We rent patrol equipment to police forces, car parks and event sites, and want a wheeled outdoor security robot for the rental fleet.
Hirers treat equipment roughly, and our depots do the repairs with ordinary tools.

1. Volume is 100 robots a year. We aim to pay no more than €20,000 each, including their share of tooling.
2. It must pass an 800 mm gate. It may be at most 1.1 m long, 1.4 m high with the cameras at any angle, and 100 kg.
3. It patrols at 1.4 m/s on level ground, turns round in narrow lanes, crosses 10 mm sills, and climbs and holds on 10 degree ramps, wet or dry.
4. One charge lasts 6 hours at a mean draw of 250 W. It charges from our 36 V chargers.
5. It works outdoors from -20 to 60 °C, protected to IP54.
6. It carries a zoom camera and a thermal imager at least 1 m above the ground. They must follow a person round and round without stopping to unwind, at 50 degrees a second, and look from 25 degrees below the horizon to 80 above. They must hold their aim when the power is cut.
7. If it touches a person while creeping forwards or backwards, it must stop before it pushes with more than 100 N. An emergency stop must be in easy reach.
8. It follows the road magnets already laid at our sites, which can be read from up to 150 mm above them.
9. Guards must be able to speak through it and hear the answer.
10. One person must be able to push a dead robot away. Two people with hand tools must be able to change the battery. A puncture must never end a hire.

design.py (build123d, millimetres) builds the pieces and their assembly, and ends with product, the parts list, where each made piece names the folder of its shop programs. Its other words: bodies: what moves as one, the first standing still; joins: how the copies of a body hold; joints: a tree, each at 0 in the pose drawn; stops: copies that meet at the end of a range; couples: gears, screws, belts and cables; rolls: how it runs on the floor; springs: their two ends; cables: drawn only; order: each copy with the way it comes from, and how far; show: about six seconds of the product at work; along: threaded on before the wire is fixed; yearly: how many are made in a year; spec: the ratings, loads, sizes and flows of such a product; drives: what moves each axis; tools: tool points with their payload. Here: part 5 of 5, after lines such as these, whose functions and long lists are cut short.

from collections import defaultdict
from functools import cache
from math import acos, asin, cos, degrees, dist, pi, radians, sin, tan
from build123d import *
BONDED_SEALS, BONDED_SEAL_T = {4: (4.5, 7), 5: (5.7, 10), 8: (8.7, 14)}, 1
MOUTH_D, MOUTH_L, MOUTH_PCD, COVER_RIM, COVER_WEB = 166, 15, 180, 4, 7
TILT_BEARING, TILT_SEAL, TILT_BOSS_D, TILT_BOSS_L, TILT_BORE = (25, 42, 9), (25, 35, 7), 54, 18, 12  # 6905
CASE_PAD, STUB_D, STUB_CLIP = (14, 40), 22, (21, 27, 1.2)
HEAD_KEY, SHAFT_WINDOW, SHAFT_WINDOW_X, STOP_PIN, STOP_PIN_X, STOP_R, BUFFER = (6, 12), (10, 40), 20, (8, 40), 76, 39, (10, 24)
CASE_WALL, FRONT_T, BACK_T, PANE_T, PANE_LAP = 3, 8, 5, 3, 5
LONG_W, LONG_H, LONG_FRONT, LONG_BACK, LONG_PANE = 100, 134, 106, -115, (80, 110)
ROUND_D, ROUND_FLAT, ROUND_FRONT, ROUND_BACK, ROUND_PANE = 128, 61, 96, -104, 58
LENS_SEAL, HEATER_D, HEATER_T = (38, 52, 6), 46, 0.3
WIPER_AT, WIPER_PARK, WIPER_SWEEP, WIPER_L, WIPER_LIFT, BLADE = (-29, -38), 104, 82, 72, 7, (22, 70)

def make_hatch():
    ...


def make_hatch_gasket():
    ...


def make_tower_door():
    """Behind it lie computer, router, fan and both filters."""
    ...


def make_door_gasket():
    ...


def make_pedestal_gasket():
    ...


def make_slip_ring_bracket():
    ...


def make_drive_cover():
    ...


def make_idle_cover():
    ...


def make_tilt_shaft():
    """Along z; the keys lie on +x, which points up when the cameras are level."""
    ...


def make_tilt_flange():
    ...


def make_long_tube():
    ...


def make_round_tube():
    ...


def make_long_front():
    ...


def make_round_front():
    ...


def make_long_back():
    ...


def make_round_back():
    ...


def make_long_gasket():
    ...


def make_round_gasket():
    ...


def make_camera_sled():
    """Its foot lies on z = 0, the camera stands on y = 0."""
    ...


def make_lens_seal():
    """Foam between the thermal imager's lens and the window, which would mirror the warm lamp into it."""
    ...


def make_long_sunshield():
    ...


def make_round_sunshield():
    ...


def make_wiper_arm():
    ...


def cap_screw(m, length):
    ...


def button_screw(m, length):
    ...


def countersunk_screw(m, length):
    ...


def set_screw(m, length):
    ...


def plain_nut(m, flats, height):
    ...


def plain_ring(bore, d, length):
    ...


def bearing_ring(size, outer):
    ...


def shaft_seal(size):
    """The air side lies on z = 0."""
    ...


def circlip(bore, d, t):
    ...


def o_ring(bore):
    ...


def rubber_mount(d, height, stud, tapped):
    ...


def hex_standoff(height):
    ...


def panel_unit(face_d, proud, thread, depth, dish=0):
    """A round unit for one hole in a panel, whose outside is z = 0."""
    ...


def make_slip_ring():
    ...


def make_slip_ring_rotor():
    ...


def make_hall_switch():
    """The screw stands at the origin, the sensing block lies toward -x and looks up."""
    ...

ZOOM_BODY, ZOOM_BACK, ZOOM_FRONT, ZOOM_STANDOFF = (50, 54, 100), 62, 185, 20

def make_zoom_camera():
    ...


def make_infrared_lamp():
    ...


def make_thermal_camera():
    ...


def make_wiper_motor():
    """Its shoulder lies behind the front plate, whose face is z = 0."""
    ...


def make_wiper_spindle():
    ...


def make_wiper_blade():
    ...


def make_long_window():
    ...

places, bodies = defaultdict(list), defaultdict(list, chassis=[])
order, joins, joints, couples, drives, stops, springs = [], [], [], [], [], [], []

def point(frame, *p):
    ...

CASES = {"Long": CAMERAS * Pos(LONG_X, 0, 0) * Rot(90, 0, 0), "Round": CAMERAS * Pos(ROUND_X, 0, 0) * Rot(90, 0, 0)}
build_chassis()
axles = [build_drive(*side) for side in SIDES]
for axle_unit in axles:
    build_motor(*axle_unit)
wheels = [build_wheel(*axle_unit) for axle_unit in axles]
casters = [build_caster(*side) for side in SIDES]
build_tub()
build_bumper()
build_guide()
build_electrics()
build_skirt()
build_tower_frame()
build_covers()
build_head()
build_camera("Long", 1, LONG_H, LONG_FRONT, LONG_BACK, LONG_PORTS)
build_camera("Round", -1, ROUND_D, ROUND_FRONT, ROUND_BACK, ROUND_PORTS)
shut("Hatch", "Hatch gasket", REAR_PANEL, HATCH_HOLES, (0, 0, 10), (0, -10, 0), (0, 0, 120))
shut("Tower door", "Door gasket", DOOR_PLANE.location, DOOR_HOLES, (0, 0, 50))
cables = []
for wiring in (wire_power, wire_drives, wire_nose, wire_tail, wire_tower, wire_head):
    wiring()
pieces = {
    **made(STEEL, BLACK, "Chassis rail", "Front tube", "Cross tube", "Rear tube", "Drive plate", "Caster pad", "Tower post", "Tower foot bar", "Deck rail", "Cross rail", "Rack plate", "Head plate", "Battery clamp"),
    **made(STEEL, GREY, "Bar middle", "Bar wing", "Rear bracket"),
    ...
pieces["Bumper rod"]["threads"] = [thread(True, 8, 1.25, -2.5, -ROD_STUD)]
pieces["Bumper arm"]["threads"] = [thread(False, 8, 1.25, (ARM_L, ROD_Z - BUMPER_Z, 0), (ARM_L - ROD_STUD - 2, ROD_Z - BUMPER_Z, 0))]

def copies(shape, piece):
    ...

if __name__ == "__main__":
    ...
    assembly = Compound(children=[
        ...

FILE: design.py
        *copies(cap_screw(5, 16), "Cap screw M5x16, nylon patch"),  # Cap screw M5x16, nylon patch
        *copies(make_slip_ring_bracket(), "Slip ring bracket"),  # Slip ring bracket
        *copies(make_slip_ring(), "Slip ring"),  # Slip ring
        *copies(make_slip_ring_rotor(), "Slip ring rotor"),  # Slip ring rotor
        *copies(make_hall_switch(), "Hall switch"),  # Hall switch
        *copies(make_tilt_shaft(), "Tilt shaft"),  # Tilt shaft
        *copies(plain_ring(0, *STOP_PIN), "Stop pin"),  # Stop pin
        *copies(bearing_ring(TILT_BEARING, False), "Tilt bearing inner ring"),  # Tilt bearing inner ring
        *copies(bearing_ring(TILT_BEARING, True), "Tilt bearing outer ring"),  # Tilt bearing outer ring
        *copies(make_drive_cover(), "Drive cover"),  # Drive cover
        *copies(shaft_seal(TILT_SEAL), "Tilt seal"),  # Tilt seal
        *copies(make_idle_cover(), "Idle cover"),  # Idle cover
        *copies(plain_ring(*BONDED_SEALS[4], BONDED_SEAL_T), "Bonded seal M4"),  # Bonded seal M4
        *copies(rubber_mount(*BUFFER, COVER_WEB, False), "Tilt buffer"),  # Tilt buffer
        *copies(countersunk_screw(4, 12), "Countersunk screw M4x12, thread lock"),  # Countersunk screw M4x12, thread lock
        *copies(make_pedestal_gasket(), "Pedestal gasket"),  # Pedestal gasket
        *copies(plain_ring(*BONDED_SEALS[8], BONDED_SEAL_T), "Bonded seal M8"),  # Bonded seal M8
        *copies(make_long_tube(), "Long tube"),  # Long tube
        *copies(make_long_front(), "Long front"),  # Long front
        *copies(make_long_window(), "Long window"),  # Long window
        *copies(o_ring(STUB_D), "Shaft O-ring"),  # Shaft O-ring
        *copies(make_tilt_flange(), "Tilt flange"),  # Tilt flange
        *copies(countersunk_screw(5, 16), "Countersunk screw M5x16, nylon patch"),  # Countersunk screw M5x16, nylon patch
        *copies(circlip(*STUB_CLIP), "Housing circlip"),  # Housing circlip
        *copies(set_screw(4, 8), "Set screw M4x8, thread lock"),  # Set screw M4x8, thread lock
        *copies(make_camera_sled(), "Camera sled"),  # Camera sled
        *copies(make_thermal_camera(), "Thermal camera"),  # Thermal camera
        *copies(make_lens_seal(), "Lens seal"),  # Lens seal
        *copies(make_infrared_lamp(), "Infrared lamp"),  # Infrared lamp
        *copies(make_long_back(), "Long back"),  # Long back
        *copies(button_screw(4, 10), "Button screw M4x10, thread lock"),  # Button screw M4x10, thread lock
        *copies(panel_unit(17, 6, 12, 6), "Breather"),  # Breather
        *copies(make_long_gasket(), "Long gasket"),  # Long gasket
        *copies(make_long_sunshield(), "Long sunshield"),  # Long sunshield
        *copies(make_round_tube(), "Round tube"),  # Round tube
        *copies(make_round_front(), "Round front"),  # Round front
        *copies(plain_ring(0, ROUND_PANE, PANE_T), "Round window"),  # Round window
        *copies(plain_ring(0, HEATER_D, HEATER_T), "Window heater"),  # Window heater
        *copies(make_wiper_motor(), "Wiper motor"),  # Wiper motor
        *copies(make_wiper_spindle(), "Wiper spindle"),  # Wiper spindle
        *copies(plain_nut(10, 13, 3), "Wiper nut"),  # Wiper nut
        *copies(make_wiper_arm(), "Wiper arm"),  # Wiper arm
        *copies(make_wiper_blade(), "Wiper blade"),  # Wiper blade
        *copies(plain_nut(3, 5.5, 2.4), "Nut M3"),  # Nut M3
        *copies(make_zoom_camera(), "Zoom camera"),  # Zoom camera
        *copies(hex_standoff(ZOOM_STANDOFF), "Camera standoff"),  # Camera standoff
        *copies(make_round_back(), "Round back"),  # Round back
        *copies(make_round_gasket(), "Round gasket"),  # Round gasket
        *copies(make_round_sunshield(), "Round sunshield"),  # Round sunshield
        *copies(make_hatch_gasket(), "Hatch gasket"),  # Hatch gasket
        *copies(make_hatch(), "Hatch"),  # Hatch
        *copies(make_door_gasket(), "Door gasket"),  # Door gasket
        *copies(make_tower_door(), "Tower door"),  # Tower door
    ])

product = {
    "name": "Police patrol robot",
    "yearly": 100,
    "pieces": pieces,
    "bodies": dict(bodies),
    "joins": joins,
    "joints": joints,
    "stops": stops,
    "couples": couples,
    "springs": springs,
    "drives": drives,
    "rolls": {"along": [0, -1, 0], "wheels": [[wheel, tyre] for wheel, tyre in wheels + casters]},
    "tools": [{"on": "Long front-1", "at": point(CASES["Long"], 0, -LONG_H / 2 + 5, LONG_FRONT), "payload_kg": 0}],
    "cables": cables,
    "order": order,
    "show": [{"move": {"roll": 500, "pan": -50}, "seconds": 1.5},
             {"move": {"pan": 60, "tilt": -40}, "seconds": 1.5},
             {"light": True, "move": {"pan": 0, "tilt": 60, "wiper": WIPER_SWEEP}, "seconds": 1.5},
             {"move": {"roll": 0, "tilt": 0, "wiper": 0}, "seconds": 1.5}],
    "spec": {"size": [1000, 590, 1200], "grams": 80000,
             "volts": 36, "watts": 250, "run_hours": 6, "ip": 54, "hot": {"Window heater-1": 70}, "use": "vehicle, outdoor", "celsius": [-20, 60]},  # watts: the mean draw on patrol
}
